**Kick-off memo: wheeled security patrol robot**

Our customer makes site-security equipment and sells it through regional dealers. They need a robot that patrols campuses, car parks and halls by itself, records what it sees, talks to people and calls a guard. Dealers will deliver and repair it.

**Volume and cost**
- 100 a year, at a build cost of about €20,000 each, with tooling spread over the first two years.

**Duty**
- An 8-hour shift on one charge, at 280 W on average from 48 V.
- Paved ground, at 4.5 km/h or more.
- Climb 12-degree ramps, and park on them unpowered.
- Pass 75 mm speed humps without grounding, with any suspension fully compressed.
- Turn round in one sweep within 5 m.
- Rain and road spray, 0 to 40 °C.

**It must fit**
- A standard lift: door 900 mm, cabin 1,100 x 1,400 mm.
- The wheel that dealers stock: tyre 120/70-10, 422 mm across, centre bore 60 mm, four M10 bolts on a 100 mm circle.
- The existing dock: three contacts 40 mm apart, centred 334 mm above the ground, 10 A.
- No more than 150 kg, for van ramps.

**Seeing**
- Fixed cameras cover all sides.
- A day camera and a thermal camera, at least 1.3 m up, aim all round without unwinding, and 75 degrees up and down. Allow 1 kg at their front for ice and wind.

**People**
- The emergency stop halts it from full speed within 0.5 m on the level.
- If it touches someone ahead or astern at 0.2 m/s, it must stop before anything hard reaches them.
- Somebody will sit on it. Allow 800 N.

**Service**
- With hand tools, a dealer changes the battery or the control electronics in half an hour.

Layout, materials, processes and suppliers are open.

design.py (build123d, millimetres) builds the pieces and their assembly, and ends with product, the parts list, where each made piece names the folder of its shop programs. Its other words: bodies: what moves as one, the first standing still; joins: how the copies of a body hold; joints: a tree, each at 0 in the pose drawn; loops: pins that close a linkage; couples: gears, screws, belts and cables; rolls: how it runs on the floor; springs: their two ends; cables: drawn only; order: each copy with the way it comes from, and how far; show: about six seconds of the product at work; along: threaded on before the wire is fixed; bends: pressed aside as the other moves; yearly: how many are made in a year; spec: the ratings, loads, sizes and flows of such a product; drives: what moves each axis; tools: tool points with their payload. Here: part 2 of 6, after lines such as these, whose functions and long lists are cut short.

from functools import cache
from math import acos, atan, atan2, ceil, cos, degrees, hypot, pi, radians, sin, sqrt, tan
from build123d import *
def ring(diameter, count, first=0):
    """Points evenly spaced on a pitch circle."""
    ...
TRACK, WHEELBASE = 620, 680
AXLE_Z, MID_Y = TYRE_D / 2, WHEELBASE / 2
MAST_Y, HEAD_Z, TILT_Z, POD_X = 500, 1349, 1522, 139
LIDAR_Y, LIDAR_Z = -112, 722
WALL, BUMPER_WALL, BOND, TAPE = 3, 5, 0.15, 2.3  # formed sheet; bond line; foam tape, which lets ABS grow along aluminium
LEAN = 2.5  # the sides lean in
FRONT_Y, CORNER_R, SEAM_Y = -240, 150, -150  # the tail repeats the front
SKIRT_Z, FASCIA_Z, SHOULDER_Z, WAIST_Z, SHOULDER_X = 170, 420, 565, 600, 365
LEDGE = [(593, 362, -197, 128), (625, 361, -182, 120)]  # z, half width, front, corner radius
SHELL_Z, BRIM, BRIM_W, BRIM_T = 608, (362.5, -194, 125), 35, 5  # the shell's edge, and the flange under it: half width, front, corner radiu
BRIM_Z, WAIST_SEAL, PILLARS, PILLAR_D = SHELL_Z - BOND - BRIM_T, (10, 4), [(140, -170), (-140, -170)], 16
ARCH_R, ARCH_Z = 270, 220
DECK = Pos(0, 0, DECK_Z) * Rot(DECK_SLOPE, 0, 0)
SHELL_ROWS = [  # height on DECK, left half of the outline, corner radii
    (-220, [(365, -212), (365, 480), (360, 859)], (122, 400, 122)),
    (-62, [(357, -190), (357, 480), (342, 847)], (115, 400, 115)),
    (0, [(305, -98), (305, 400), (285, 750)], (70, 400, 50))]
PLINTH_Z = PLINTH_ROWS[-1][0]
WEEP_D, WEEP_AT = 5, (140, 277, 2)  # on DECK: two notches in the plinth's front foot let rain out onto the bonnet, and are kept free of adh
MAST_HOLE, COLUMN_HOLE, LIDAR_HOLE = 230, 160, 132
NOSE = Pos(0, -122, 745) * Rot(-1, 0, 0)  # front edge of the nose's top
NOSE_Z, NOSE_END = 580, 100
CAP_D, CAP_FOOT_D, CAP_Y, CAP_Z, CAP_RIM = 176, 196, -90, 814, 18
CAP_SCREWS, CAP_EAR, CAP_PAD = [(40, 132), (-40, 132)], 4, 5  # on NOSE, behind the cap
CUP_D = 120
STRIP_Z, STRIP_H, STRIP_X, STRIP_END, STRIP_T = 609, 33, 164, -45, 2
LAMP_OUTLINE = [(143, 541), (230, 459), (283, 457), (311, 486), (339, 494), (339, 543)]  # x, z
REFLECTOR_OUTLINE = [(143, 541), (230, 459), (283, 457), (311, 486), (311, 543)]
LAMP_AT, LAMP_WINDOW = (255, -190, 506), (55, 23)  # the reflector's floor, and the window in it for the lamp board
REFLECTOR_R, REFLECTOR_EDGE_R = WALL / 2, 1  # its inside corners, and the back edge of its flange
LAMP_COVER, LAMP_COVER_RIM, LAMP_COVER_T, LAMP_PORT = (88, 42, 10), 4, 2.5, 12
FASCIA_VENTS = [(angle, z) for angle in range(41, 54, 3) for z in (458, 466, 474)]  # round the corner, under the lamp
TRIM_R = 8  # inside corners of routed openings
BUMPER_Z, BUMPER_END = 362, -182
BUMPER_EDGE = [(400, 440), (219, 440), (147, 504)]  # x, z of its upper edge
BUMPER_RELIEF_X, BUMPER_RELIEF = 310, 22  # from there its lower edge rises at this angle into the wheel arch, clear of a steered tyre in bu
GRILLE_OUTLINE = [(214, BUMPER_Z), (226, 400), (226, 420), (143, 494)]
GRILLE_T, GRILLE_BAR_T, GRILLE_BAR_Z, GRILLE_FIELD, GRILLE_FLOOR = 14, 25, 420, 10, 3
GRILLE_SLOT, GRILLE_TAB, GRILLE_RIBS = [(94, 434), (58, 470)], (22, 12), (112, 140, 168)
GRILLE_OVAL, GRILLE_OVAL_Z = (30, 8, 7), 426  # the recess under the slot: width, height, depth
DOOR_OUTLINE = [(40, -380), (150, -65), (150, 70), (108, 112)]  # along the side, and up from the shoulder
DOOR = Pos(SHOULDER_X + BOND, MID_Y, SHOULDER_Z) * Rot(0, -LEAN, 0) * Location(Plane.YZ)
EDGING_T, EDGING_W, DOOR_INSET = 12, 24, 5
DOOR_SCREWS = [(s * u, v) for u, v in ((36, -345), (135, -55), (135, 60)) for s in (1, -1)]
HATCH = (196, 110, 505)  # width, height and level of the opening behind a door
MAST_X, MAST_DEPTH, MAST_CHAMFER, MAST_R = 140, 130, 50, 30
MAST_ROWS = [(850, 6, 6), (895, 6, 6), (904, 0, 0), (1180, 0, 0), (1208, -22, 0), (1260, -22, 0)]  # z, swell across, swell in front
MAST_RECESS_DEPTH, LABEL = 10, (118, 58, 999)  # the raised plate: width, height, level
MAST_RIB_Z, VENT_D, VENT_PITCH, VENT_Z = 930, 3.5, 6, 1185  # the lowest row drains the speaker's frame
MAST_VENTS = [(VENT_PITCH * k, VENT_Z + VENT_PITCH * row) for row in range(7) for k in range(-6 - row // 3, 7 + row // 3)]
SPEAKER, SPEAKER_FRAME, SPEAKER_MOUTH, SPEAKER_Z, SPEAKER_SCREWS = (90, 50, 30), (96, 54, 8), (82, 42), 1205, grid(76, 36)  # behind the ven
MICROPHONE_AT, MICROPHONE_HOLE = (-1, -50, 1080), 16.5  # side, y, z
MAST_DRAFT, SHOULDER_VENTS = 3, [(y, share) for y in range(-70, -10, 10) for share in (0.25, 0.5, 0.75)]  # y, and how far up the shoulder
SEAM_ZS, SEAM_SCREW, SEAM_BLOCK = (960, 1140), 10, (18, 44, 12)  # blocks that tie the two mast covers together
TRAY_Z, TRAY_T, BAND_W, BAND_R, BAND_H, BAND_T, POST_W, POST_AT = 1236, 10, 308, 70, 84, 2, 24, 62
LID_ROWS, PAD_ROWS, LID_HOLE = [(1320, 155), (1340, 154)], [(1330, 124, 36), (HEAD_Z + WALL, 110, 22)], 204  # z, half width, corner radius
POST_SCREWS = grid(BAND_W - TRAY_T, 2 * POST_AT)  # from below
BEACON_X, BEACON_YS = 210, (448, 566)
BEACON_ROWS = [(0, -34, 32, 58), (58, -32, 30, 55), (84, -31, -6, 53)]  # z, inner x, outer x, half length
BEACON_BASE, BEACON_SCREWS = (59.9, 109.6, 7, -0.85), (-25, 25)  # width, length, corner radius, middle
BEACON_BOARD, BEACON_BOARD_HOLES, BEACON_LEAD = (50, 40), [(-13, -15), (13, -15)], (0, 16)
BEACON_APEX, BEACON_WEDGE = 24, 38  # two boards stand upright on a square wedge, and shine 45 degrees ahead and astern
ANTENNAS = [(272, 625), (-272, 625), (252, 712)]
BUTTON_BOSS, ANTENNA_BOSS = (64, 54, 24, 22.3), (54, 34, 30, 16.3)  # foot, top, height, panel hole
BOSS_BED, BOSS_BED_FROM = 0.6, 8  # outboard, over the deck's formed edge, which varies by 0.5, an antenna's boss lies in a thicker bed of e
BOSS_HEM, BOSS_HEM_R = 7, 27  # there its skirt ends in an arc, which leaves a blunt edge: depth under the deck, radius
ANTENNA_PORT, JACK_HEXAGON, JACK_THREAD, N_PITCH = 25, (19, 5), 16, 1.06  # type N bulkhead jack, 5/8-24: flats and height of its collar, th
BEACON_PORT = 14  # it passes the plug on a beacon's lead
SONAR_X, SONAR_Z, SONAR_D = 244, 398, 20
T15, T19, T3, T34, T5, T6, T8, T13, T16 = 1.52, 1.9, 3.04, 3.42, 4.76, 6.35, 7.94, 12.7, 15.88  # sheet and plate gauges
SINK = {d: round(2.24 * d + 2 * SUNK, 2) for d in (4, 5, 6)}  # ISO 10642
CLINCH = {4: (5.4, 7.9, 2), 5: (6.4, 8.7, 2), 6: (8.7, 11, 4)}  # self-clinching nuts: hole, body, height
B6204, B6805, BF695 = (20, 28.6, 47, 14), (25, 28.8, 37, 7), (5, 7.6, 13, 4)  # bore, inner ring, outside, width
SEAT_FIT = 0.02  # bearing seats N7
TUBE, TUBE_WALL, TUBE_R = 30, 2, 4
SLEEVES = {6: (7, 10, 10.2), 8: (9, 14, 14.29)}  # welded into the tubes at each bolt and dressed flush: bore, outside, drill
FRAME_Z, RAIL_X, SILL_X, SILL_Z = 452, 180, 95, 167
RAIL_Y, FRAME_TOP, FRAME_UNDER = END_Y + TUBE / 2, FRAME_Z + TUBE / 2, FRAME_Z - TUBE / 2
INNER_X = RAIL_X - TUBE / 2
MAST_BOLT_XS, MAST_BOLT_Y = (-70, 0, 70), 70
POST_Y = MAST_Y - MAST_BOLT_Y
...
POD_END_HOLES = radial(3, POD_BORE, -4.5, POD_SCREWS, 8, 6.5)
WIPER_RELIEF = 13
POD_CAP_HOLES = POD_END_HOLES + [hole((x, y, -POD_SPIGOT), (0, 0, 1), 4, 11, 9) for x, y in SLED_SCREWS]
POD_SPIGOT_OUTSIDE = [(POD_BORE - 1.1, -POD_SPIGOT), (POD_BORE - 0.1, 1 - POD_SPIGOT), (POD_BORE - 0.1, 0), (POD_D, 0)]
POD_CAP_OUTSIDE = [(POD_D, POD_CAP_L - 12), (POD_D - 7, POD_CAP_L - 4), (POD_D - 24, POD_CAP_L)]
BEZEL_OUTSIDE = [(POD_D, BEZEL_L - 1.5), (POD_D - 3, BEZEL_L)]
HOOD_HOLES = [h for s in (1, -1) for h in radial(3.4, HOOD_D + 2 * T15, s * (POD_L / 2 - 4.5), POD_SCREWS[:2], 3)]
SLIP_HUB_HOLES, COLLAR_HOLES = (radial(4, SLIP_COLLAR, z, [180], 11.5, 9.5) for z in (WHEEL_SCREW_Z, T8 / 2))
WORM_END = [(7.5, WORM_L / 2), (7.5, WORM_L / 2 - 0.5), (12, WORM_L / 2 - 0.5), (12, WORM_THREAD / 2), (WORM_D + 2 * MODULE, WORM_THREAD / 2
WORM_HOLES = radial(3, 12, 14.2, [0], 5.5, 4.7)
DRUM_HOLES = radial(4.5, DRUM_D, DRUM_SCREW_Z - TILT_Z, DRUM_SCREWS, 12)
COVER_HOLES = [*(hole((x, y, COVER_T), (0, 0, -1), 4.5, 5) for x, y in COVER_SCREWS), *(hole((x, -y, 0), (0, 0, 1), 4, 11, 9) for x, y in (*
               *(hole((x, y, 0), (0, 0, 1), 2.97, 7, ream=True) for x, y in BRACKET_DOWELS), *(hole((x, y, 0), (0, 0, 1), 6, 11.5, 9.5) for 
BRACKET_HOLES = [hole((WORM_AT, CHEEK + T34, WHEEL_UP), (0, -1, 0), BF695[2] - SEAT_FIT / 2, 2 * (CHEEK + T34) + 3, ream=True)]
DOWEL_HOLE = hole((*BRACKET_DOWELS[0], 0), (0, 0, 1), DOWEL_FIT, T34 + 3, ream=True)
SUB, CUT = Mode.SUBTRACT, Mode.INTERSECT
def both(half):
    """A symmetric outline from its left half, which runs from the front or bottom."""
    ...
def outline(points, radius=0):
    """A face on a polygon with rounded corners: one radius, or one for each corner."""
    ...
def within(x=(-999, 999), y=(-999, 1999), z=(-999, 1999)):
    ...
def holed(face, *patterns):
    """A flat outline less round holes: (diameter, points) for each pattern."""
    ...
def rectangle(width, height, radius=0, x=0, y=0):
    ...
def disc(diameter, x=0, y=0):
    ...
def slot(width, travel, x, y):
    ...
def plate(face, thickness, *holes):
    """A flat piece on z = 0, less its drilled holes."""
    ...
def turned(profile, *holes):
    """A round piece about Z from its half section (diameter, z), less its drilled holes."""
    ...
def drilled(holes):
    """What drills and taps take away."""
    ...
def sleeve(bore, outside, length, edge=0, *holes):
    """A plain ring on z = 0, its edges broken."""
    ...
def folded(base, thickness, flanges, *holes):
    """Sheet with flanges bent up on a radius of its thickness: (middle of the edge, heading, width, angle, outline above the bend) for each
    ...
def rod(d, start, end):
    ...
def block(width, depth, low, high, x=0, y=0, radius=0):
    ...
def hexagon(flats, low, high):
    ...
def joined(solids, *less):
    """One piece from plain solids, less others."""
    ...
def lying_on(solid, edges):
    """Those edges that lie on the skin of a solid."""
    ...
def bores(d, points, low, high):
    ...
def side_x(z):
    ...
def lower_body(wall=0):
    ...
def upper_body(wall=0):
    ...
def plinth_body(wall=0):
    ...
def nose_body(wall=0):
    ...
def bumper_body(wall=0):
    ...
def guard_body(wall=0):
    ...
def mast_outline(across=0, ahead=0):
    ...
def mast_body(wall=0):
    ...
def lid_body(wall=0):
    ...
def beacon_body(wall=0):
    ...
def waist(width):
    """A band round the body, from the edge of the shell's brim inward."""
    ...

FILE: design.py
def make_shell_brim():  # one half; it stiffens the shell's edge and laps over fascia and side panels
    half = waist(BRIM_W).cut(rectangle(999, 999, 0, 0, MID_Y + 999 / 2 - BOND), disc(CUP_D + 8, 0, LIDAR_Y)).face()
    return plate(holed(half, (8, PILLARS)), BRIM_T)


def make_shell_pillar():
    return plate(disc(PILLAR_D), PILLAR_L, *PILLAR_HOLES)


def plinth_openings():
    mast = (DECK.inverse() * Pos(0, MAST_Y, PLINTH_Z)).position.Y
    _, inner, _, half = BEACON_ROWS[0]
    length = BEACON_YS[1] - BEACON_YS[0] + 2 * half + 1
    return [disc(MAST_HOLE, 0, mast), *(rectangle(60, length, TRIM_R, s * (BEACON_X + inner + 29.5), sum(BEACON_YS) / 2) for s in (1, -1))]


def weep_holes():
    x, y, z = WEEP_AT
    return [hole((s * x, y, z), (0, 1, 0), WEEP_D, 3 * WALL) for s in (1, -1)]


def make_plinth():
    with BuildPart() as part:
        add(plinth_body())
        add(plinth_body(WALL), mode=SUB)
        add(within(z=(BOND, 999)), mode=CUT)
        for opening in plinth_openings():
            extrude(opening, 200, mode=SUB)
        add(drilled(weep_holes()), mode=SUB)
    return part.part


def nose_scribe():
    """The body's middle profile in y, z, to which the cheeks of the nose housing are trimmed."""
    (low, foot, _), (mid, crease, _), (_, top, _) = SHELL_ROWS
    on_deck = [(300, BOND), (top[0][1] - 0.5, BOND), (crease[0][1] - 0.5, mid + BOND)]
    points = [((p := (DECK * Pos(0, y, z)).position).Y, p.Z) for y, z in on_deck]
    ledge_z, _, ledge_y, _ = LEDGE[0]
    points += [(ledge_y - 1, ledge_z + 6), (ledge_y - 21, NOSE_Z + 3), (ledge_y - 21, NOSE_Z - 140), (points[0][0], NOSE_Z - 140)]
    return outline(points, (0, TRIM_R, TRIM_R, 0, TRIM_R, 0, 0))


def cap_holes(d, top, frame=Pos()):
    return [hole((frame * Pos(x, y, top)).position, -Plane(frame).z_dir, d, CAP_PAD + 1) for x, y in CAP_SCREWS]


def make_nose_housing():
    with BuildPart() as part:
        add(nose_body())
        add(nose_body(WALL), mode=SUB)
        add(within(y=(-999, NOSE_END), z=(NOSE_Z, 999)), mode=CUT)
        extrude(Plane.YZ * nose_scribe(), 300, both=True, mode=SUB)
        extrude(disc(LIDAR_HOLE, 0, LIDAR_Y), 999, mode=SUB)
        add(drilled(cap_holes(3.2, 0, NOSE)), mode=SUB)
    return part.part


def make_lidar_cap():
    foot, nose = NOSE.position.Z - 10, Pos(0, -CAP_Y) * NOSE
    with BuildPart() as part:
        with BuildSketch(Plane.XZ):
            add(outline([(0, CAP_Z), (0, CAP_Z - WALL), (CAP_D / 2 - 6, CAP_Z - WALL), (CAP_D / 2 - 4, CAP_Z - CAP_RIM), (CAP_FOOT_D / 2 - 4, foot), (CAP_FOOT_D / 2, foot),
                         (CAP_D / 2, CAP_Z - CAP_RIM), (CAP_D / 2 - 2, CAP_Z)], (0, 0, 2, 0, 0, 0, 0, 4)))
        revolve(axis=Axis.Z)
        add(within(y=(-999, 0), z=(0, CAP_Z - CAP_RIM)), mode=SUB)  # the lidar's view
        add([nose * block(14, 24, -1, CAP_EAR, x, y - 5, 5) for x, y in CAP_SCREWS])
        add(nose * within(z=(-99, 0)), mode=SUB)
        add(drilled(cap_holes(3.4, CAP_EAR, nose)), mode=SUB)
    return part.part


def make_cap_pad():  # under the nose, for the cap's screws
    x, y = CAP_SCREWS[0]
    return plate(rectangle(2 * x + 24, 20, 3, 0, y), CAP_PAD, *cap_holes(2.3, CAP_PAD))


def make_strip(side=1):
    with BuildPart() as part:
        add(upper_body(-STRIP_T - BOND / 2))
        add(within((STRIP_X, 999), (-999, STRIP_END), (STRIP_Z, STRIP_Z + STRIP_H)), mode=CUT)
        add(upper_body(-BOND / 2), mode=SUB)
        if side < 0:
            mirror(about=Plane.YZ, mode=Mode.REPLACE)
    return part.part


def make_strip_left():
    return make_strip(1)


def make_strip_right():
    return make_strip(-1)


def lamp_opening(side=1, grow=0, points=LAMP_OUTLINE):
    face = outline([(side * x, z) for x, z in points], TRIM_R)
    return Face(face.outer_wire().offset_2d(grow)) if grow else face


def mask_holes(y, wall, sink=0):
    return [hole((x, y, FRAME_Z), (0, 1, 0), 6.6, wall + 3, sink=sink * (x in MASK_SCREWS)) for x in MASK_SCREWS + GRILLE_SCREWS]


def fascia_holes():
    vents = [(Vector(s * (side_x(z) - CORNER_R), FRONT_Y + CORNER_R, z), Vector(s * sin(radians(a)), -cos(radians(a)))) for a, z in FASCIA_VENTS for s in (1, -1)]
    return mask_holes(FRONT_Y, WALL) + [hole(centre + out * CORNER_R, -out, 3, WALL + 1) for centre, out in vents]


def make_fascia():
    with BuildPart() as part:
        add(lower_body())
        add(within(y=(-999, SEAM_Y), z=(FASCIA_Z, WAIST_Z)), mode=CUT)
        add(lower_body(WALL), mode=SUB)
        for side in (1, -1):
            extrude(Plane.XZ * lamp_opening(side), 300, dir=(0, -1, 0), mode=SUB)
        add(drilled(fascia_holes()), mode=SUB)
    return part.part


def make_lamp_lens(side=1):
    with BuildPart() as part:
        add(lower_body())
        add(flared(lamp_opening(side, -BOND), SEAM_Y - 10, 100, -0.7), mode=CUT)
        add(lower_body(WALL), mode=SUB)
    return part.part


def make_lamp_lens_left():
    return make_lamp_lens(1)


def make_lamp_lens_right():
    return make_lamp_lens(-1)


def flared(face, y, length, draft):
    """An outline in x, z drawn forward from y, growing by the draft."""
    rims = [face.outer_wire(), face.outer_wire().offset_2d(length * tan(radians(draft)))]
    return Solid.make_loft([Plane.XZ.offset(reach - y) * rim for reach, rim in zip((0, length), rims)], ruled=True)


def reflector_room(side, wall=0):
    """The room in the bucket, rounded at its floor. With wall: the bucket's outside."""
    room = flared(lamp_opening(side, wall - 4, REFLECTOR_OUTLINE), LAMP_AT[1] + wall, 70, 1)
    return room.fillet(REFLECTOR_R + wall, room.faces().sort_by(Axis.Y)[-1].edges())


def make_reflector(side=1):
    """The bucket behind a lens, with a flange that follows the fascia. The lamp board and its cover screw onto its back."""
    x, y, z = LAMP_AT
    back, bucket = lower_body(2 * WALL), reflector_room(side, WALL)
    with BuildPart() as part:
        add(flared(lamp_opening(side, 6), SEAM_Y, 100, 0.7))
        add(back, mode=SUB)
        fillet(lying_on(back, part.edges()), REFLECTOR_EDGE_R)
        add(bucket)
        fillet(lying_on(back, lying_on(bucket, part.edges())), REFLECTOR_R)
        add(lower_body(WALL + BOND), mode=CUT)
        add(reflector_room(side), mode=SUB)
        with BuildSketch(Plane.XZ.offset(-y)):  # screw bosses
            with Locations(*((side * x + u, z + v) for u, v in LAMP_BOARD_HOLES)):
                Circle(3.5)
        extrude(amount=6, taper=1)
        add(drilled([hole((side * x + u, y + WALL, z + v), (0, -1, 0), 2.3, 10) for u, v in LAMP_BOARD_HOLES]), mode=SUB)
        extrude(Plane.XZ.offset(-y) * rectangle(*LAMP_WINDOW, 2, side * x, z), WALL, dir=(0, 1, 0), mode=SUB)
    return part.part


def make_reflector_left():
    return make_reflector(1)


def make_reflector_right():
    return make_reflector(-1)


def lamp_cover_rim():
    width, height, _ = LAMP_COVER
    return rectangle(width, height, LAMP_COVER_RIM + 1).cut(rectangle(width - 2 * LAMP_COVER_RIM, height - 2 * LAMP_COVER_RIM, 1))


def make_lamp_cover():  # its bosses seat on the board, with the gasket squeezed by a fifth
    width, height, depth = LAMP_COVER
    with BuildPart() as part:
        extrude(lamp_cover_rim(), depth, dir=(0, 0, 1))
        add(block(width, height, depth - LAMP_COVER_T, depth, radius=LAMP_COVER_RIM + 1))
        add(bores(7, LAMP_BOARD_HOLES, 0, depth))
        add(bores(3.4, LAMP_BOARD_HOLES, 0, depth) + bores(LAMP_PORT, [(0, 0)], 0, depth), mode=SUB)
    return part.part


def make_lamp_gasket():
    return plate(lamp_cover_rim(), 2)


def side_openings():
    """The wheel arches and the hatch, in the plane of the door."""
    width, height, z = HATCH
    return [*(disc(2 * ARCH_R, s * MID_Y, ARCH_Z - SHOULDER_Z) for s in (1, -1)), rectangle(width, height, 20, 0, z - SHOULDER_Z)]


def make_side_panel():
    with BuildPart() as part:
        add(lower_body())
        add(within((0, 999), (SEAM_Y + 1, WHEELBASE - SEAM_Y - 1), (SKIRT_Z, WAIST_Z)), mode=CUT)
        add(lower_body(WALL), mode=SUB)
        for opening in side_openings():
            extrude(DOOR * opening, 60, both=True, mode=SUB)
    return part.part


def door_outline(inset=0):
    face = outline(both(DOOR_OUTLINE), 32)
    return Face(face.outer_wire().offset_2d(-inset)) if inset else face


def edging_holes():
    return [hole((u, v, EDGING_T), (0, 0, -1), 3.3, EDGING_T + 2) for u, v in DOOR_SCREWS]


def make_door_edging():
    return plate(door_outline().cut(door_outline(EDGING_W)), EDGING_T, *edging_holes())


def make_door():
    return plate(holed(door_outline(DOOR_INSET), (4.8, DOOR_SCREWS)), WALL)


def bumper_trims():
    """What lies above its upper edge, the notch for the hangers, and the relief for each tyre."""
    relief = [(-60, -60), (60, -60), *((u, u * tan(radians(BUMPER_RELIEF))) for u in (60, -60))]
    return [outline(both([*reversed(BUMPER_EDGE), (BUMPER_EDGE[0][0], 600)]), (TRIM_R, TRIM_R, 0, 0, 0, 0, TRIM_R, TRIM_R)), rectangle(2 * HANGER_X + TUBE + 20, 100, TRIM_R, 0, BUMPER_Z - 30),
            *(outline([(s * (BUMPER_RELIEF_X + u), BUMPER_Z + v) for u, v in relief]) for s in (1, -1))]


def bumper_holes():
    y = FRONT_Y - BOND - BUMPER_WALL
    return mask_holes(y, BUMPER_WALL, 13.5) + [hole((s * SONAR_X, y, SONAR_Z), (0, 1, 0), SONAR_D, 14) for s in (1, -1)] + [hole((0, y, EDGE_LEAD_Z), (0, 1, 0), 5, BUMPER_WALL + 1)]


def make_bumper():
    with BuildPart() as part:
        add(bumper_body())
        add(within(y=(-999, BUMPER_END), z=(BUMPER_Z, 999)), mode=CUT)
        add(bumper_body(BUMPER_WALL), mode=SUB)
        for trim in bumper_trims():
            extrude(Plane.XZ * trim, 300, mode=SUB)
        add(drilled(bumper_holes()), mode=SUB)
    return part.part


def grille_pockets():
    """(name, outline, top, floor): the field inside the rim, the slot round its tab, the slanted grooves, the oval, and the rebate along the bar."""
    (_, low), (_, high) = GRILLE_SLOT
    width, drop = GRILLE_TAB
    field = outline(both([(208, GRILLE_BAR_Z + 6), (140, 487)]), 3.5)
    slots = [outline([(s * x, z) for x, z in ((width / 2, low), *GRILLE_SLOT, (width / 2, high))], 3.5) for s in (1, -1)]
    slots.append(rectangle(2 * width, high - drop - low, 3.5, 0, (high - drop + low) / 2))
    grooves = [outline([(s * (x + u), z) for u, z in ((0, 432), (14, 432), (-38, 480), (-52, 480))], 3.5) for x in GRILLE_RIBS for s in (1, -1)]
    return [("field", field, GRILLE_T, GRILLE_FIELD), *(("slot", face, GRILLE_FIELD, GRILLE_FLOOR) for face in slots),
            *(("slanted groove", face, GRILLE_FIELD, GRILLE_FIELD - 4) for face in grooves), ("oval", rectangle(*GRILLE_OVAL[:2], 3.5, 0, GRILLE_OVAL_Z), GRILLE_T, GRILLE_T - GRILLE_OVAL[2]),
            ("rebate in the bar", rectangle(EDGE[0] + 24, EDGE[1] + 2, 3.5, 0, EDGE_Z + 1), GRILLE_BAR_T, EDGE_SEAT)]


def grille_holes():
    return [*(hole((x, FRAME_Z, GRILLE_FLOOR), (0, 0, -1), 6.6, GRILLE_FLOOR + 2) for x in GRILLE_SCREWS), hole((0, EDGE_LEAD_Z, EDGE_SEAT), (0, 0, -1), 5, EDGE_SEAT + 1)]


def make_grille():
    with BuildPart() as part:
        extrude(outline(both(GRILLE_OUTLINE), 6), GRILLE_BAR_T)
        add(within(y=(GRILLE_BAR_Z, 999), z=(GRILLE_T, 99)), mode=SUB)
        for _, face, _, floor in grille_pockets():
            extrude(Pos(0, 0, floor) * face, GRILLE_BAR_T, mode=SUB)
        add(drilled(grille_holes()), mode=SUB)
    return part.part


def guard_holes(leads=()):
    return [hole((x, z, WALL), (0, 0, -1), 6.6, 2 * WALL) for x, z in (*GUARD_SCREWS, *((u, GUARD_Z + TERMINAL_LEAD) for u in leads))]


def make_guard(leads=()):
    with BuildPart() as part:
        add(guard_body())
        add(within(y=(0, BUMPER_Z - 1), z=(0, 99)), mode=CUT)
        add(guard_body(WALL), mode=SUB)
        add(drilled(guard_holes(leads)), mode=SUB)
    return part.part


def make_rear_guard():
    return make_guard(CONTACT_XS)


def mast_side(s, y, z):
    """A point on the side of the front mast cover, and the way out of it."""
    return Vector(s * (MAST_X + y * tan(radians(MAST_DRAFT))), y, z), Vector(s * cos(radians(MAST_DRAFT)), -sin(radians(MAST_DRAFT)))


def mast_holes():
    """The vents in the recess and in the shoulders, and the holes for the microphone and the seam screws."""
    (low, _, _), (high, step, _) = MAST_ROWS[3:5]
    point, out = mast_side(*MICROPHONE_AT)
    holes = [hole(point, -out, MICROPHONE_HOLE, WALL + 1), *(hole((x, MAST_RECESS_DEPTH - MAST_DEPTH, z), (0, 1, 0), VENT_D, 2 * WALL) for x, z in MAST_VENTS)]
    for s in (1, -1):
        for y, share in SHOULDER_VENTS:
            holes.append(hole(mast_side(s, y, low)[0] + Vector(s * step, 0, high - low) * share, Vector(s * (low - high), 0, step).normalized(), 3, WALL + 1))
        for z in SEAM_ZS:
            point, out = mast_side(s, -SEAM_SCREW, z)
            holes.append(hole(point, -out, 3.2, WALL + 1))
    return holes


def make_mast_cover():
    with BuildPart() as part:
        add(mast_body())
        add(within(y=(-999, -0.3), z=(PLINTH_Z + 1.5, TRAY_Z - BOND)), mode=CUT)
        add(mast_body(WALL), mode=SUB)
        add(drilled(mast_holes()), mode=SUB)
    return part.part


def speaker_frame_holes():
    return [hole((x, y, SPEAKER_FRAME[2]), (0, 0, -1), 2.3, SPEAKER_FRAME[2] + 1) for x, y in SPEAKER_SCREWS]


def make_speaker_frame():
    width, height, thickness = SPEAKER_FRAME
    with BuildSketch() as sketch:
        RectangleRounded(width, height, 6)
        SlotOverall(*SPEAKER_MOUTH, mode=SUB)
    return plate(sketch.face(), thickness, *speaker_frame_holes())


def seam_block_holes():
    point, out = mast_side(1, -SEAM_SCREW, SEAM_BLOCK[2] / 2)
    x, y, z = point - out * WALL
    return [hole((x, s * y, z), (-out.X, -s * out.Y, 0), 2.3, SEAM_BLOCK[0] + 1) for s in (1, -1)]


def make_seam_block():
    depth, length, height = SEAM_BLOCK
    ridge = MAST_X - WALL / cos(radians(MAST_DRAFT))
    end = ridge - length / 2 * tan(radians(MAST_DRAFT))
    return plate(outline([(ridge - depth, -length / 2), (end, -length / 2), (ridge, 0), (end, length / 2), (ridge - depth, length / 2)]), height, *seam_block_holes())


def round_column(face):
    """The front half of an outline, notched for the column."""
    return face.cut(rectangle(999, 400, 0, 0, 199.7), rectangle(COLUMN + 1, COLUMN + 1, 2)).face()


def make_mast_rib():
    room = Face(outline(both(mast_outline()), MAST_R).outer_wire().offset_2d(-WALL - BOND))
    return plate(holed(round_column(room), (50, [(-70, -70), (70, -70)])), TRAY_T)


def tray_holes():
    return [hole((x, y, TRAY_T), (0, 0, -1), d, TRAY_T + 1) for d, points in ((6.6, TRAY_SCREWS), (4.8, POST_SCREWS)) for x, y in points[:2]]


def make_band_tray():
    return plate(round_column(rectangle(BAND_W + 4, BAND_W + 4, BAND_R + 2)), TRAY_T, *tray_holes())


def make_band_window():
    with BuildPart() as part:
        with BuildSketch():
            RectangleRounded(BAND_W, BAND_W, BAND_R)
            RectangleRounded(BAND_W - 2 * BAND_T, BAND_W - 2 * BAND_T, BAND_R - BAND_T, mode=SUB)
            split(bisect_by=Plane.XZ.offset(POST_AT + POST_W / 2 + BOND))
        extrude(amount=BAND_H)
    return part.part


def make_side_window():
    return plate(rectangle(2 * (POST_AT - BOND) - POST_W, BAND_H, 0, 0, BAND_H / 2), BAND_T)


def post_holes():
    return [hole((0, 0, TRAY_T / 2), (0, 1, 0), 3.3, 12, blind=True)]


def make_band_post():
    return plate(rectangle(POST_W, BAND_H, 1, 0, BAND_H / 2), TRAY_T, *post_holes())


def make_band_lid():
    with BuildPart() as part:
        add(lid_body())
        add(lid_body(WALL), mode=SUB)
        add(within(z=(TRAY_Z + TRAY_T + BAND_H + BOND, 1999)), mode=CUT)
        extrude(disc(LID_HOLE), 1999, mode=SUB)
    return part.part


def beacon_holes(d, x, depth):
    return [hole((x, y, TRAY_T / 2), (-1, 0, 0), d, depth, blind=True) for y in BEACON_SCREWS]


def lens_holes():
    return beacon_holes(3.2, BEACON_ROWS[0][2], 4)


def make_beacon_lens():
    with BuildPart() as part:
        add(beacon_body())
        add(beacon_body(2.5), mode=SUB)
        add(drilled(lens_holes()), mode=SUB)
    return part.part


def beacon_base_holes():
    width, _, _, middle = BEACON_BASE
    return beacon_holes(2.3, middle + width / 2, 9)


def make_beacon_base():
    return plate(holed(rectangle(*BEACON_BASE), (BEACON_PORT, [(0, 0)])), TRAY_T, *beacon_base_holes())


def beacon_seats():
    """Where the two boards lie on the wedge."""
    width, height = BEACON_BOARD
    return [Pos(BEACON_APEX, 0) * Rot(0, 0, 45 * s) * Pos(0, s * (width / 2 + 1), height / 2) * Location(Plane.YZ) for s in (1, -1)]


def beacon_wedge_holes():
    return [hole((seat * Pos(u, v)).position, -Plane(seat).z_dir, 2.3, 8.2, blind=True) for seat in beacon_seats() for u, v in BEACON_BOARD_HOLES]


def make_beacon_wedge():
    face = outline([(BEACON_APEX, 0), *((BEACON_APEX - BEACON_WEDGE, s * BEACON_WEDGE) for s in (1, -1))], 2)
    return plate(holed(face, (BEACON_PORT, [(0, 0)])), TRAY_T, *beacon_wedge_holes())


def make_boss(foot, top, height, panel_hole):
    return turned([(foot - 8, 0), (foot, 0), (top + 2, height - 1.5), (top - 1, height), (panel_hole, height), (panel_hole, height - WALL), (top - 5, height - WALL)])


def make_button_boss():  # IEC 60947-5-1 panel hole
    return make_boss(*BUTTON_BOSS)


def make_antenna_boss(k=0):  # type N bulkhead hole
    """A cone that runs on down over the edge of the deck. A hexagon under its top holds the jack, so nut and antenna are tightened from outside."""
    (foot, top, height, panel_hole), (across, collar) = ANTENNA_BOSS, JACK_HEXAGON
    seat, outboard = (DECK * Pos(*ANTENNAS[k], BOND)).inverse(), Rot(0, 0, 180 * (ANTENNAS[k][0] < 0)) * within((BOSS_BED_FROM, foot), (-foot, foot), (-foot, foot))
    with BuildPart() as part:
        add(turned([(top, -height), (2 * foot - top, -height), (top + 2, height - 1.5), (top - 1, height), (panel_hole, height), (panel_hole, height - WALL - collar), (top - 5, height - WALL - collar)]))
        add(hexagon(across + 0.4, 0, height - WALL), mode=SUB)
        extrude(Plane.YZ * rectangle(2 * foot, height, 0, 0, -height / 2).cut(disc(2 * BOSS_HEM_R, 0, BOSS_HEM_R - BOSS_HEM)), foot, both=True, mode=SUB)
        add(seat * upper_body(-BOSS_BED) & outboard, mode=SUB)
        add(seat * upper_body(-BOND), mode=SUB)
    return part.part


def make_right_antenna_boss():
    return make_antenna_boss(1)


def make_rear_antenna_boss():
    return make_antenna_boss(2)


# ---------------------------------------------------------------- frame
def tube(length, holes, size=TUBE, wall=TUBE_WALL, radius=TUBE_R):
    return plate(rectangle(size, size, radius).cut(rectangle(size - 2 * wall, size - 2 * wall, radius - wall)), length, *holes)


def make_rail():
    return tube(WHEELBASE - 2 * RAIL_Y, RAIL_HOLES)


def make_end_tube():
    return tube(2 * RAIL_X + TUBE, END_TUBE_HOLES)


def make_cross_tube():
    return tube(2 * INNER_X, VENT)


def make_mast_tube():
    return tube(2 * INNER_X, MAST_TUBE_HOLES)


def make_cradle_tube():
    return tube(2 * INNER_X, CRADLE_TUBE_HOLES)


def make_outrigger():
    return tube(OUTRIGGER_L, [])


def make_post():
    return tube(FRAME_Z - SILL_Z, [])


def make_sill():
    return tube(POST_Y - TUBE / 2 - 1 - SILL_Y, [])


def make_sill_tab():
    return plate(holed(rectangle(TUBE, TUBE + TAB_REACH, TUBE_R, 0, -TAB_REACH / 2), (9, [(0, 0)])), T5)


def make_hanger():
    return tube(FRAME_UNDER - HANGER_Z, HANGER_HOLES)


def make_trailing_arm():
    return tube(WHEELBASE + 25 - SWING_Y, TRAILING_ARM_HOLES)


def make_crush_sleeve(bolt=8):
    bore, outside, _ = SLEEVES[bolt]
    return turned([(bore, 0), *broken(outside, 0, TUBE, 1), (bore, TUBE)])


def make_small_sleeve():
    return make_crush_sleeve(6)


def make_pivot_block():
    return plate(rectangle(40, TUBE), PIVOT_BLOCK_L, *PIVOT_BLOCK_HOLES)


def make_bulkhead():
    face = outline(both(BULKHEAD_OUTLINE), 4).cut(rectangle(*ARM_WINDOW, 0, ARM_TOP - T16 - 1), rectangle(150, 90, 20, 0, 365))
    return plate(holed(face, (9, BULKHEAD_BOLTS)), T5, *BULKHEAD_HOLES, *LEAD_CLAMP_HOLES)


def make_servo_plate():
    return plate(holed(rectangle(80, 2 * BULKHEAD_Y, 1), (40.3, [(0, 0)]), (5.5, SERVO_SCREWS)), T5)


def make_lug(reach=LUG_REACH):
    return plate(outline(both([(14, -reach), (14, 15)]), (1, 13, 13, 1)), T5, *LUG_HOLES)


def make_short_lug():
    return make_lug(SHORT_REACH)


def make_bonnet_bow():
    return tube(BOW_L, [], BOW, TUBE_WALL, BOW_R)


def battery_tray_sheet():
    width, length = BATTERY[0] + 52, BATTERY[1]
    return rectangle(width, length).cut(rectangle(120, 190, 20)), T3, [((0, s * length / 2), 90 * s, width, 90, rectangle(width, 20, 0, 0, 10)) for s in (1, -1)]


def make_battery_tray():
    return folded(*battery_tray_sheet(), *BATTERY_TRAY_HOLES)


# ---------------------------------------------------------------- suspension, steering and hubs
def two_seats(bearing, length):
    """A bore with a bearing seat at each end."""
    d, width = bearing[2] - SEAT_FIT, bearing[3]
    return [(d + 1, 0), (d, 0.5), (d, width), (d - 4, width), (d - 4, length - width), (d, length - width), (d, length - 0.5), (d + 1, length)]


def wishbone_outline(tip, radii):
    half, radii = [(PIVOT_TUBE_D / 2, -40), (108, -42), *tip], (1, 20, *radii)
    return outline([*half, *((x, -y) for x, y in reversed(half))], (*radii, *reversed(radii)))

def make_lower_wishbone():
    return plate(wishbone_outline([(WISHBONE, -BALL_CUP_D / 2 - 6)], [2]).cut(disc(BALL_CUP_D + 0.1, WISHBONE)), T8)


def make_upper_wishbone():
    face = wishbone_outline([(SOCKET_X + 26, -18), (SOCKET_X + 26, -SOCKET_D / 2), (SOCKET_X, -SOCKET_D / 2)], (2, 1, 0))
    damper = FRONT_EYE[0] - (WISHBONE_ZS[1] - FRONT_EYE[1]) * tan(radians(DAMPER_LEAN))
    return plate(face.cut(rectangle(72, 56, 20, damper - PIVOT_X - 2)), T6)


def ball_cup_inside(d=RACE_D - SEAT_FIT):
    low, high = BALL_CUP_ENDS
    return [(RACE_D + 1, low), (d, low + (RACE_D + 1 - d) / 2), (d, RACE_W / 2), (RACE_D - 4, RACE_W / 2), (RACE_D - 4, high)]


def make_ball_cup():
    return turned([*broken(BALL_CUP_D, *BALL_CUP_ENDS, 0.5), *reversed(grooved(ball_cup_inside(), RACE_GROOVE))])


def make_long_sleeve(length=LONG_SLEEVE, d=LONG_SLEEVE_D):
    return turned([(PIN_HOLE, 0), *broken(d, 0, length, 0.3), (PIN_HOLE, length)])


def make_short_sleeve():
    return make_long_sleeve(SHORT_SLEEVE, SLEEVE_D)


def make_pivot_tube():
    return sleeve(BUSH_D, PIVOT_TUBE_D, PIVOT_TUBE_L, 0.5)


def make_rod_end_socket():
    return turned([(12, 0), *broken(SOCKET_D, 0, SOCKET_L, 0.5), (12, SOCKET_L)])


def kingpin_end(shoulder, way):
    stud = KINGPIN_STUD + SAFETY_WASHER * (way < 0)
    return [(10, shoulder + way * stud), (11.99, shoulder + way * (stud - 1)), (11.99, shoulder), (16, shoulder), (KINGPIN_D, shoulder - way * 10)]


def make_kingpin():
    low, high = kingpin_end(KINGPIN_ENDS[0], -1), kingpin_end(KINGPIN_ENDS[1], 1)
    return turned([(0, low[0][1]), *low, *reversed(high), (0, high[0][1])], *KINGPIN_HOLES)


def axle_end(seat):
    """The hub's seat and its M16 thread."""
    return [(20, seat), (20, seat + HUB_L - 1.5), (19, seat + HUB_L - 1), (16, seat + HUB_L - 1), (16, seat + HUB_L + 24.5), (13, seat + HUB_L + 26)]


def stub_axle_profile():
    seat = HUB_X - KINGPIN_X
    return [(17, -KINGPIN_D / 2), (17.98, 0.5 - KINGPIN_D / 2), (17.98, KINGPIN_D / 2), (28, KINGPIN_D / 2), (28, seat), *axle_end(seat)]


def make_stub_axle():
    profile = stub_axle_profile()
    return turned([(0, profile[0][1]), *profile, (0, profile[-1][1])])


def make_steering_arm():
    return plate(holed(outline(both([(28, -25), (12, STEERING_L + 13)]), (24, 12, 12, 24)), (KINGPIN_D + 0.2, [(0, 0)])), T8, *STEERING_ARM_HOLES)


def make_drop_arm():  # square drive ISO 5211, 14
    face = outline(both([(19, -20), (19, 60), (TIE_X + 14, TIE_Y - 10), (TIE_X + 14, TIE_Y + 13)]), (18, 20, 10, 10, 10, 10, 20, 18))
    return joined([plate(face, T16, *DROP_ARM_HOLES)], block(SERVO_SQUARE, SERVO_SQUARE, 0, T16))


def carrier_blank():
    (middle, end), reach, pilot = CARRIER_W, WHEEL_BRAKE[0] / 2 + 2, BRAKE_BORE / 2 + 4
    return holed(outline(both([(end / 2, -reach), (middle / 2, -pilot), (middle / 2, pilot), (end / 2, reach)]), 8), (28.2, [(0, 0)]))


def make_brake_carrier():  # seat, pilot and holes are cut after welding, true to the stub axle's bearing seat within 0.05
    with BuildPart() as part:
        extrude(carrier_blank(), T16, dir=(0, 0, 1))
        with BuildSketch(Plane.XY.offset(T13)):
            Circle(WHEEL_BRAKE[0])
            Circle((BRAKE_BORE - PILOT_PLAY) / 2, mode=SUB)
        extrude(amount=T16 - T13, mode=SUB)
        add(drilled(CARRIER_HOLES), mode=SUB)
    return part.part


def make_front_hub():
    across, length = HUB_FLATS
    return joined([turned([*FRONT_HUB_OUTSIDE, *reversed(two_seats(B6204, HUB_L))], *HUB_HOLES)], *(block(10, HUB_D, 0, length, s * ((across - DISC_PLAY) / 2 + 5)) for s in (1, -1)))


def make_rear_hub():  # keyway DIN 6885 6 x 6
    return joined([turned([*REAR_HUB_OUTSIDE, *reversed(broken(20, 0, HUB_L, -0.5))], *HUB_HOLES)], within((0, 12.8), (-3, 3)))


def make_hub_spacer():
    return sleeve(*HUB_SPACER, HUB_L - 2 * B6204[3], 0.3)


def make_damper_spacer():
    return sleeve(13, 18, (LONG_SLEEVE - SHORT_SLEEVE) / 2)


# ---------------------------------------------------------------- floor, control box, lidar pedestal and mast column
def ear_holes(size, place, ports=0):
    x, y, angle = place
    return [(x + u, y + v) for u, v in ring(size[0] + 14, 2, angle)]


def floor_screws():
    return [*(p for unit in UNITS.values() for p in ear_holes(*unit)), *((CLAMP_X + CLAMP_EAR, y) for y in CLAMP_YS)]


def runner_screws():
    return [(x, BOX_Y + s * RUNNER_Y) for s in (1, -1) for x in RUNNER_SCREWS]


def floor_holes():
    """For self-clinching nuts."""
    nuts = [(4, floor_screws() + runner_screws()), (5, [(x, LIDAR_Y + y) for x, y in TOWER_SCREWS]), (6, [(x, BOX_Y + y) for x, y in DRAWER_SCREWS])]
    return [hole((x, y, T3), (0, 0, -1), CLINCH[d][0], T3 + 1) for d, points in nuts for x, y in points]


def make_floor():  # it roofs the wheel wells; the bay above it breathes and drains through the slits along the fascias
    face = outline(both([*FLOOR_OUTLINE, *((x, WHEELBASE - y) for x, y in reversed(FLOOR_OUTLINE))]), 10)
    return plate(holed(face, (6.6, [(s * RAIL_X, y) for s in (1, -1) for y in FLOOR_BOLT_YS]), (9, [(x, MAST_Y + s * MAST_BOLT_Y) for x in MAST_BOLT_XS for s in (1, -1)]),
                       (5.5, PANEL_SCREWS), (9, PROP_FEET), (6.6, PILLARS + [(x, WHEELBASE - y) for x, y in PILLARS]), (FLOOR_PORT, GROMMETS.values()), (LIDAR_ACCESS, [(0, LIDAR_Y)]),
                       (ISOLATOR_PORT, [UNITS["Isolator"][1][:2]])), T3, *floor_holes())


def panel_rail_sheet():
    bend, length = side_x(FLOOR_Z + 2 * T3) - WALL - TAPE - PANEL_RAIL_X - 2 * T3, WHEELBASE - 2 * (FRONT_Y + CORNER_R) - 4
    upright = rectangle(length, 70, 0, 0, 35).cut(rectangle(HATCH[0], 120, 20, 0, 74)).face()
    return rectangle(bend + 12, length, 0, bend / 2 - 6), T3, [((bend, 0), 0, length, 90 + LEAN, upright)]


def make_panel_rail():  # it carries the side panel, and shuts the floor's edge against the tyres' spray
    return folded(*panel_rail_sheet(), *PANEL_RAIL_HOLES)


def drawer_sheet():
    (length, width), (tongue, reach) = DRAWER, DRAWER_TONGUE
    half, radii = [(-reach, -tongue / 2), (-length / 2 - 40, -tongue / 2), (-length / 2, -width / 2), (length / 2, -width / 2)], (0, 20, 10, 10)
    base = outline([*half, *((x, -y) for x, y in reversed(half))], (*radii, *reversed(radii))).cut(rectangle(length - 60, width - 64, 20))
    handle = outline(both([(tongue / 2, 0), (tongue / 2, 48)]), (0, 10, 10, 0)).cut(rectangle(tongue - 30, 24, 10, 0, 24)).face()
    return holed(base, (6.6, DRAWER_SCREWS)), T3, [((-reach, 0), 180, tongue, 90, handle)]


def make_box_drawer():
    return folded(*drawer_sheet(), *DRAWER_HOLES)


def runner_section():
    (width, height), rebate = RUNNER, T3 + RUNNER_PLAY
    return [(-width / 2, 0), (width / 2, 0), (width / 2, height), (-width / 2 - RUNNER_LIP, height), (-width / 2 - RUNNER_LIP, rebate), (-width / 2, rebate)]


def make_drawer_runner():
    return plate(outline(runner_section()), DRAWER[0], *RUNNER_HOLES)


def box_sheet():
    width, depth, height = BOX
    wall = lambda length: rectangle(length + 2 * T19 - 0.4, height - LID_GAP - 2 * T19, 0, 0, (height - LID_GAP) / 2 - T19)
    end = holed(wall(width), (20.3, [(x, SOCKET_Z - 2 * T19) for x in SOCKET_XS]))
    side = holed(wall(depth), (56, [(0, FAN_Z - 2 * T19)]))
    return holed(rectangle(width, depth), (6.6, BOX_MOUNTS)), T19, [*(((0, s * depth / 2), 90 * s, width - 4, 90, end) for s in (1, -1)), *(((s * width / 2, 0), 90 - 90 * s, depth - 4, 90, side) for s in (1, -1))]


def box_screws():
    return [point for unit in BOX_UNITS.values() for point in ear_holes(*unit)]


def box_holes():
    """For self-clinching nuts and standoffs."""
    x, y = BOX[0] / 2 + 2 * T19, BOX[1] / 2 + 2 * T19
    fans = [hole((s * x, u, FAN_Z + v), (-s, 0, 0), CLINCH[4][0], 3) for s in (1, -1) for u, v in FAN_SCREWS]
    lid = [hole((t * LID_SCREW[0], s * y, LID_SCREW[1]), (0, -s, 0), CLINCH[4][0], 3) for s in (1, -1) for t in (1, -1)]
    base = [(CLINCH[4][0], box_screws()), (4.2, [(BOARD_AT[0] + u, BOARD_AT[1] + v) for u, v in BOARD_HOLES])]
    return fans + lid + [hole((*point, T19), (0, 0, -1), d, 3) for d, points in base for point in points]


def make_control_box():  # its walls meet at the corners, which are caulked with polyurethane
    return folded(*box_sheet(), *box_holes())


def box_lid_sheet():
    width, depth = BOX[0] + 4 * T19, BOX[1] + 2 * T19 + 0.2
    flange = holed(rectangle(width, 16, 0, 0, 8), (4.5, [(s * LID_SCREW[0], BOX[2] - T19 - LID_SCREW[1]) for s in (1, -1)]))
    return rectangle(width, depth), T19, [((0, s * depth / 2), 90 * s, width, 90, flange) for s in (1, -1)]


def make_box_lid():
    return folded(*box_lid_sheet())


def make_lid_gasket():
    (width, depth, _), (band, thickness) = BOX, LID_GASKET
    return plate(rectangle(width + 4 * T19, depth + 3 * T19, 1).cut(rectangle(width + 4 * T19 - 2 * band, depth + 3 * T19 - 2 * band, 3)), thickness)


def make_lidar_cup():
    return sleeve(CUP_D - 6, CUP_D, CUP_H, 0, *CUP_HOLES)


def make_lidar_foot():
    return plate(holed(rectangle(172, 136, 10), (5.5, TOWER_SCREWS), (100, [(0, 0)])), T5)


def make_lidar_seat():
    return plate(holed(disc(CUP_D), (18, [LIDAR_LEAD])), T8, *LIDAR_SEAT_HOLES)


def contact_block_holes():
    top, down = CONTACT_BLOCK[2], (0, 0, -1)
    return [*(hole((x, z - GUARD_Z, top), down, 6.6, top + 0.5, sink=SINK[6]) for x, z in GUARD_SCREWS), *(hole((x, 0, top), down, TERMINAL_ROOM, top + 0.5) for x in CONTACT_XS),
            *(hole((x + u, v, top), down, 4, 16, 14) for x in CONTACT_XS for u, v in CONTACT_SCREWS)]


def make_contact_block():
    return plate(rectangle(*CONTACT_BLOCK[:2]), CONTACT_BLOCK[2], *contact_block_holes())


def strip_holes():
    return [hole((0, 0, T5), (0, 0, -1), 5.3, T5 + 1, sink=SINK[5]), *(hole((x, y, T5), (0, 0, -1), 4.3, T5 + 1, sink=SINK[4]) for x, y in CONTACT_SCREWS)]


def make_charging_strip():  # its screws lie under its face; the middle one is the terminal
    return plate(rectangle(*CONTACT, 3), T5, *strip_holes())


def column_holes():
    holes = radial(COLUMN_PORT, COLUMN, COLUMN_PORT_Z - COLUMN_Z, [270], COLUMN_WALL + 2)
    for angle in range(0, 360, 90):
        inward = (-cos(radians(angle)), -sin(radians(angle)), 0)
        holes += radial(14, COLUMN, CAMERA_Z - COLUMN_Z, [angle], COLUMN_WALL + 2)
        holes += [hole((Rot(0, 0, angle) * Pos(COLUMN / 2, s * CAMERA_SCREW, CAMERA_Z - COLUMN_Z)).position, inward, 4, COLUMN_WALL + 4, COLUMN_WALL + 2) for s in (1, -1)]
    return holes


def make_mast_column():
    return tube(HEAD_Z - 1 - COLUMN_Z, column_holes(), COLUMN, COLUMN_WALL, COLUMN_R)


def make_mast_foot():
    return plate(holed(rectangle(MAST_FOOT, MAST_FOOT, 10), (9, [(x, s * MAST_BOLT_Y) for x in MAST_BOLT_XS for s in (1, -1)]), (50, [(0, 0)])), T8)


def make_mast_gusset():
    return plate(outline([(6, 0), (45, 0), (45, 10), (10, 120), (0, 120), (0, 6)]), T5)


def make_mast_flange():  # the upper one is turned a quarter, so that a driver reaches the lower one's screws
    face = rectangle(MAST_FLANGE, MAST_FLANGE, 12).cut(rectangle(COLUMN + 0.3, COLUMN + 0.3, TUBE_R))
    return plate(holed(face, (11, [(y, x) for x, y in TRAY_SCREWS])), T8, *MAST_FLANGE_HOLES)


def make_shell_flange():
    return plate(rectangle(230, 230, 50).cut(rectangle(COLUMN + 0.3, COLUMN + 1.2, TUBE_R), disc(FLANGE_PORT, *FLANGE_PORT_AT)), T8, *SHELL_FLANGE_TAPS)


# ---------------------------------------------------------------- pan-tilt head
def grooved(profile, *grooves):
    """A rising profile with grooves sunk into it."""
    for root, low, high in grooves:
        k = next(k for k, (_, z) in enumerate(profile) if z > low)
        profile = [*profile[:k], (profile[k][0], low), (root, low), (root, high), (profile[k][0], high), *profile[k:]]
    return profile


def flats(headings):
    return [Rot(0, 0, a) * within((FLAT_R, SHAFT_D), z=(z - FLAT_W / 2, z + FLAT_W / 2)) for a, levels in headings.items() for z in levels]


def make_pedestal():
    return turned(PEDESTAL_OUTSIDE + PEDESTAL_INSIDE, *PEDESTAL_HOLES)


def make_pan_spindle():
    return joined([turned(SPINDLE_OUTSIDE + SPINDLE_INSIDE, *SPINDLE_HOLES)], *flats(SPINDLE_FLATS))


def make_pan_spacer():
    return sleeve(SHAFT_D + 0.1, B6805[1], TABLE_H - 2 * B6805[3], 0.3)


def head_unit_screws():
    return ear_holes(*HEAD_DRIVER) + ear_holes(*VIDEO_ENCODER)


def table_holes():
    return [*(hole((x, y, TABLE_H), (0, 0, -1), 4, 11, 9) for x, y in (*BRACKET_SCREWS, SENSOR_AT, *head_unit_screws())),
            *(hole((x, y, TABLE_H), (0, 0, -1), 2.97, 7, ream=True) for x, y in BRACKET_DOWELS), *radial(4, TABLE_SPIGOT, DRUM_SCREW_Z - HUB_Z, [a - 90 for a in DRUM_SCREWS], 12, 10)]


def make_turntable():
    return turned([*grooved(TABLE_OUTSIDE, TABLE_GROOVE), *reversed(two_seats(B6805, TABLE_H))], *table_holes())


def housing_body(stock=0):
    """The tee of the head about the tilt axis, with machining stock on its three ends."""
    foot, ledge = HOUSING_Z - TILT_Z - stock, LEDGE_Z - TILT_Z
    trunk = turned([(0, foot), (DRUM_D, foot), (DRUM_D, ledge - 3), (TRUNK_D, ledge), (TRUNK_D, 0), (0, 0)])
    return joined([trunk, rod(BARREL_D, (-BARREL_X - stock, 0, 0), (BARREL_X + stock, 0, 0))])


def housing_core(reach=5):
    """The room inside, with a thick rim at each mouth. The trunk's wall thins to the barrel's in front and behind, so that it freezes toward the rims."""
    foot, room, rim = HOUSING_Z - TILT_Z - reach, BARREL_D - 2 * CAST_WALL, COVER_X - 2
    half = [(room, rim - 9), (COVER_SPIGOT - 4, rim), (COVER_SPIGOT - 4, BARREL_X + reach), (0, BARREL_X + reach)]
    barrel = Rot(0, 90, 0) * turned([*((d, -z) for d, z in reversed(half)), *half])
    with BuildPart(mode=Mode.PRIVATE) as relief:
        with BuildSketch():
            SlotOverall(TRUNK_D - 2 * CAST_WALL, TABLE_SPIGOT - 5, rotation=90)
        extrude(amount=LEDGE_Z - TILT_Z)
        chamfer(relief.edges().group_by(Axis.Z)[0], CAST_WALL)
    return joined([barrel, rod(TABLE_SPIGOT - 3, (0, 0, foot), (0, 0, 0)), relief.part])


def housing_holes():
    return [hole((s * BARREL_X, y, z), (-s, 0, 0), 4, 11, 9) for s in (1, -1) for y, z in COVER_SCREWS]


def mouth(d, depth):
    """A bore with a lead-in for its O-ring."""
    return turned([(0, -0.5), (d + 3, -0.5), (d, 1), (d, depth), (0, depth)])


def make_head_housing():
    with BuildPart() as part:
        add(housing_body())
        add(housing_core(), mode=SUB)
        add(Pos(0, 0, HOUSING_Z - TILT_Z) * mouth(TABLE_SPIGOT, TABLE_Z + 1 - HOUSING_Z), mode=SUB)
        add([Plane((s * BARREL_X, 0, 0), z_dir=(-s, 0, 0)) * mouth(COVER_SPIGOT, BARREL_X + 1 - COVER_X) for s in (1, -1)], mode=SUB)
        add(drilled(housing_holes() + DRUM_HOLES), mode=SUB)
    return part.part


def make_side_cover():
    return turned([*grooved(COVER_OUTSIDE, COVER_GROOVE), *reversed(COVER_INSIDE)], *COVER_HOLES)


def make_tilt_shaft():
    shaft = turned([(SHAFT_BORE, -SHAFT_X), *grooved(broken(SHAFT_D, -SHAFT_X, SHAFT_X, 1), *CLIP_GROOVES, *HUB_GROOVES), (SHAFT_BORE, SHAFT_X)], *SHAFT_HOLES)
    return joined([shaft], *flats(SHAFT_FLATS))


def make_stop_collar():
    reach, width = STOP_FINGER
    with BuildSketch() as sketch:
        Circle(SLIP_COLLAR / 2)
        add(rectangle(reach, width, 2, reach / 2))
        Circle((SHAFT_D + 0.2) / 2, mode=SUB)
    return plate(sketch.face(), T8, *COLLAR_HOLES)


def make_pod_hub():  # reamed and tapped after welding, in a jig that takes the pod's bore
    return sleeve(SHAFT_D + 0.03, POD_HUB_D, POD_HUB_L, 0.5, POD_HUB_HOLES[0])


def make_pod_tube():
    barrel = turned([(POD_D, -POD_L / 2), (POD_D, POD_L / 2), *reversed(broken(POD_BORE, -POD_L / 2, POD_L / 2, -1))], *POD_TUBE_HOLES)
    return joined([barrel], rod(POD_HUB_D + 0.1, (0, 0, 0), (POD_D, 0, 0)))


def bezel_inside(window):
    pane, bore, neck, step = window
    return [(pane + 1.4, BEZEL_L), (pane + 0.4, BEZEL_L - 0.5), (pane + 0.4, BEZEL_L - 3), (bore, BEZEL_L - 3), (bore, step), (neck, step), (neck, -POD_SPIGOT)]


def zoom_bore():
    _, bore, neck, step = ZOOM_WINDOW
    return [(bore, BEZEL_L), (bore, step), (neck, step), (neck, -POD_SPIGOT)]


def zoom_pane(play=0):
    """A circle with a flat on each side."""
    with BuildSketch(mode=Mode.PRIVATE) as sketch:
        Circle(ZOOM_WINDOW[0] / 2 + play)
        Rectangle(ZOOM_FLATS + 2 * play, POD_D, mode=CUT)
        fillet([corner for corner in sketch.vertices() if abs(corner.Y) > 1], 6 + play)
    return sketch.face()


def make_zoom_bezel():
    with BuildPart() as part:
        add(turned(grooved(POD_SPIGOT_OUTSIDE, POD_GROOVE) + BEZEL_OUTSIDE + zoom_bore(), *POD_END_HOLES))
        extrude(Pos(0, 0, BEZEL_L) * zoom_pane(0.2), 3, dir=(0, 0, -1), mode=SUB)
        add(bores(WIPER_RELIEF, [(0, -WIPER_DROP)], -POD_SPIGOT, BEZEL_L), mode=SUB)
    return part.part


def make_thermal_bezel():
    return turned(grooved(POD_SPIGOT_OUTSIDE, POD_GROOVE) + BEZEL_OUTSIDE + bezel_inside(THERMAL_WINDOW), *POD_END_HOLES)


def make_pod_cap():
    return turned([(0, -POD_SPIGOT), *grooved(POD_SPIGOT_OUTSIDE, POD_GROOVE), *POD_CAP_OUTSIDE, (0, POD_CAP_L)], *POD_CAP_HOLES)


def make_sun_hood():
    with BuildPart() as part:
        with BuildSketch(Plane.XZ.rotated((0, 0, HOOD_FROM))):
            add(rectangle(T15, HOOD_L, 0, (HOOD_D + T15) / 2))
        revolve(axis=Axis.Z, revolution_arc=HOOD_ANGLE)
        fillet(part.edges().sort_by(SortBy.LENGTH)[:4], TRIM_R)
        add(drilled(HOOD_HOLES), mode=SUB)
    return part.part


def sled_sheet():
    flange = holed(rectangle(40, 26, 0, 0, 13), (4.5, [(x, SLED_DROP + z - T3) for x, z in SLED_SCREWS]))
    return holed(rectangle(40, 76, 0, 0, -38 - 2 * T3), (4.5, CAMERA_SCREWS)), T3, [((0, -2 * T3), 90, 40, 90, flange)]


def make_camera_sled():
    return folded(*sled_sheet())


def bracket_sheet():
    middle, width, low = 38, 36, 2 * T34
    tall = [(56, low), (56, STEPPER_UP + 22), (14, STEPPER_UP + 22), (14, STEPPER_UP - 20), (20, STEPPER_UP - 26), (20, low)]
    motor = (STEPPER_AT - middle, STEPPER_UP - low)
    slots = [slot(22.4, BELT_TAKE_UP, *motor), *(slot(3.5, BELT_TAKE_UP, motor[0] + u, motor[1] + v) for u, v in STEPPER_SCREWS)]
    cheek = outline([(u - middle, w - low) for u, w in tall], (0, 3, 3, 0, 0, 0)).cut(*slots).face()
    short = outline(both([(width / 2, 0), (width / 2, WHEEL_UP + 12 - low)]), (0, 3, 3, 0))
    return holed(rectangle(width, 2 * (CHEEK - T34), 0, middle), (4.5, BRACKET_SCREWS)), T34, [((middle, T34 - CHEEK), -90, width, 90, short), ((middle, CHEEK - T34), 90, width, 90, cheek)]


def dowel_slot():
    return slot(DOWEL_FIT, DOWEL_TRAVEL, *BRACKET_DOWELS[1])


def make_worm_bracket():  # two dowels set the mesh; the jig for the bearing seats locates in their hole and slot
    with BuildPart() as part:
        add(folded(*bracket_sheet(), DOWEL_HOLE, *BRACKET_HOLES))
        extrude(dowel_slot(), T34, dir=(0, 0, 1), mode=SUB)
    return part.part


def make_worm():  # one start, right hand
    lead, root, tip = pi * MODULE, WORM_D / 2 - 1.25 * MODULE, WORM_D / 2 + 1.2 * MODULE
    half = lambda r: lead / 4 + (r - WORM_D / 2) * tan(radians(20))
    with BuildPart() as groove:
        with BuildLine():
            Helix(lead, lead, WORM_D / 2)
        with BuildSketch(Plane.XZ):
            add(outline([(root, -half(root)), (tip, -half(tip)), (tip, half(tip)), (root, half(root))]))
        sweep(is_frenet=True)
    with BuildPart() as part:
        add(Rot(0, 0, 45) * turned([(WORM_BORE, -WORM_L / 2), *((d, -z) for d, z in WORM_END), *reversed(WORM_END), (WORM_BORE, WORM_L / 2)]))
        for k in range(-4, 4):
            add(Pos(0, 0, k * lead) * groove.part, mode=SUB)
        add(drilled(WORM_HOLES), mode=SUB)
    return part.part
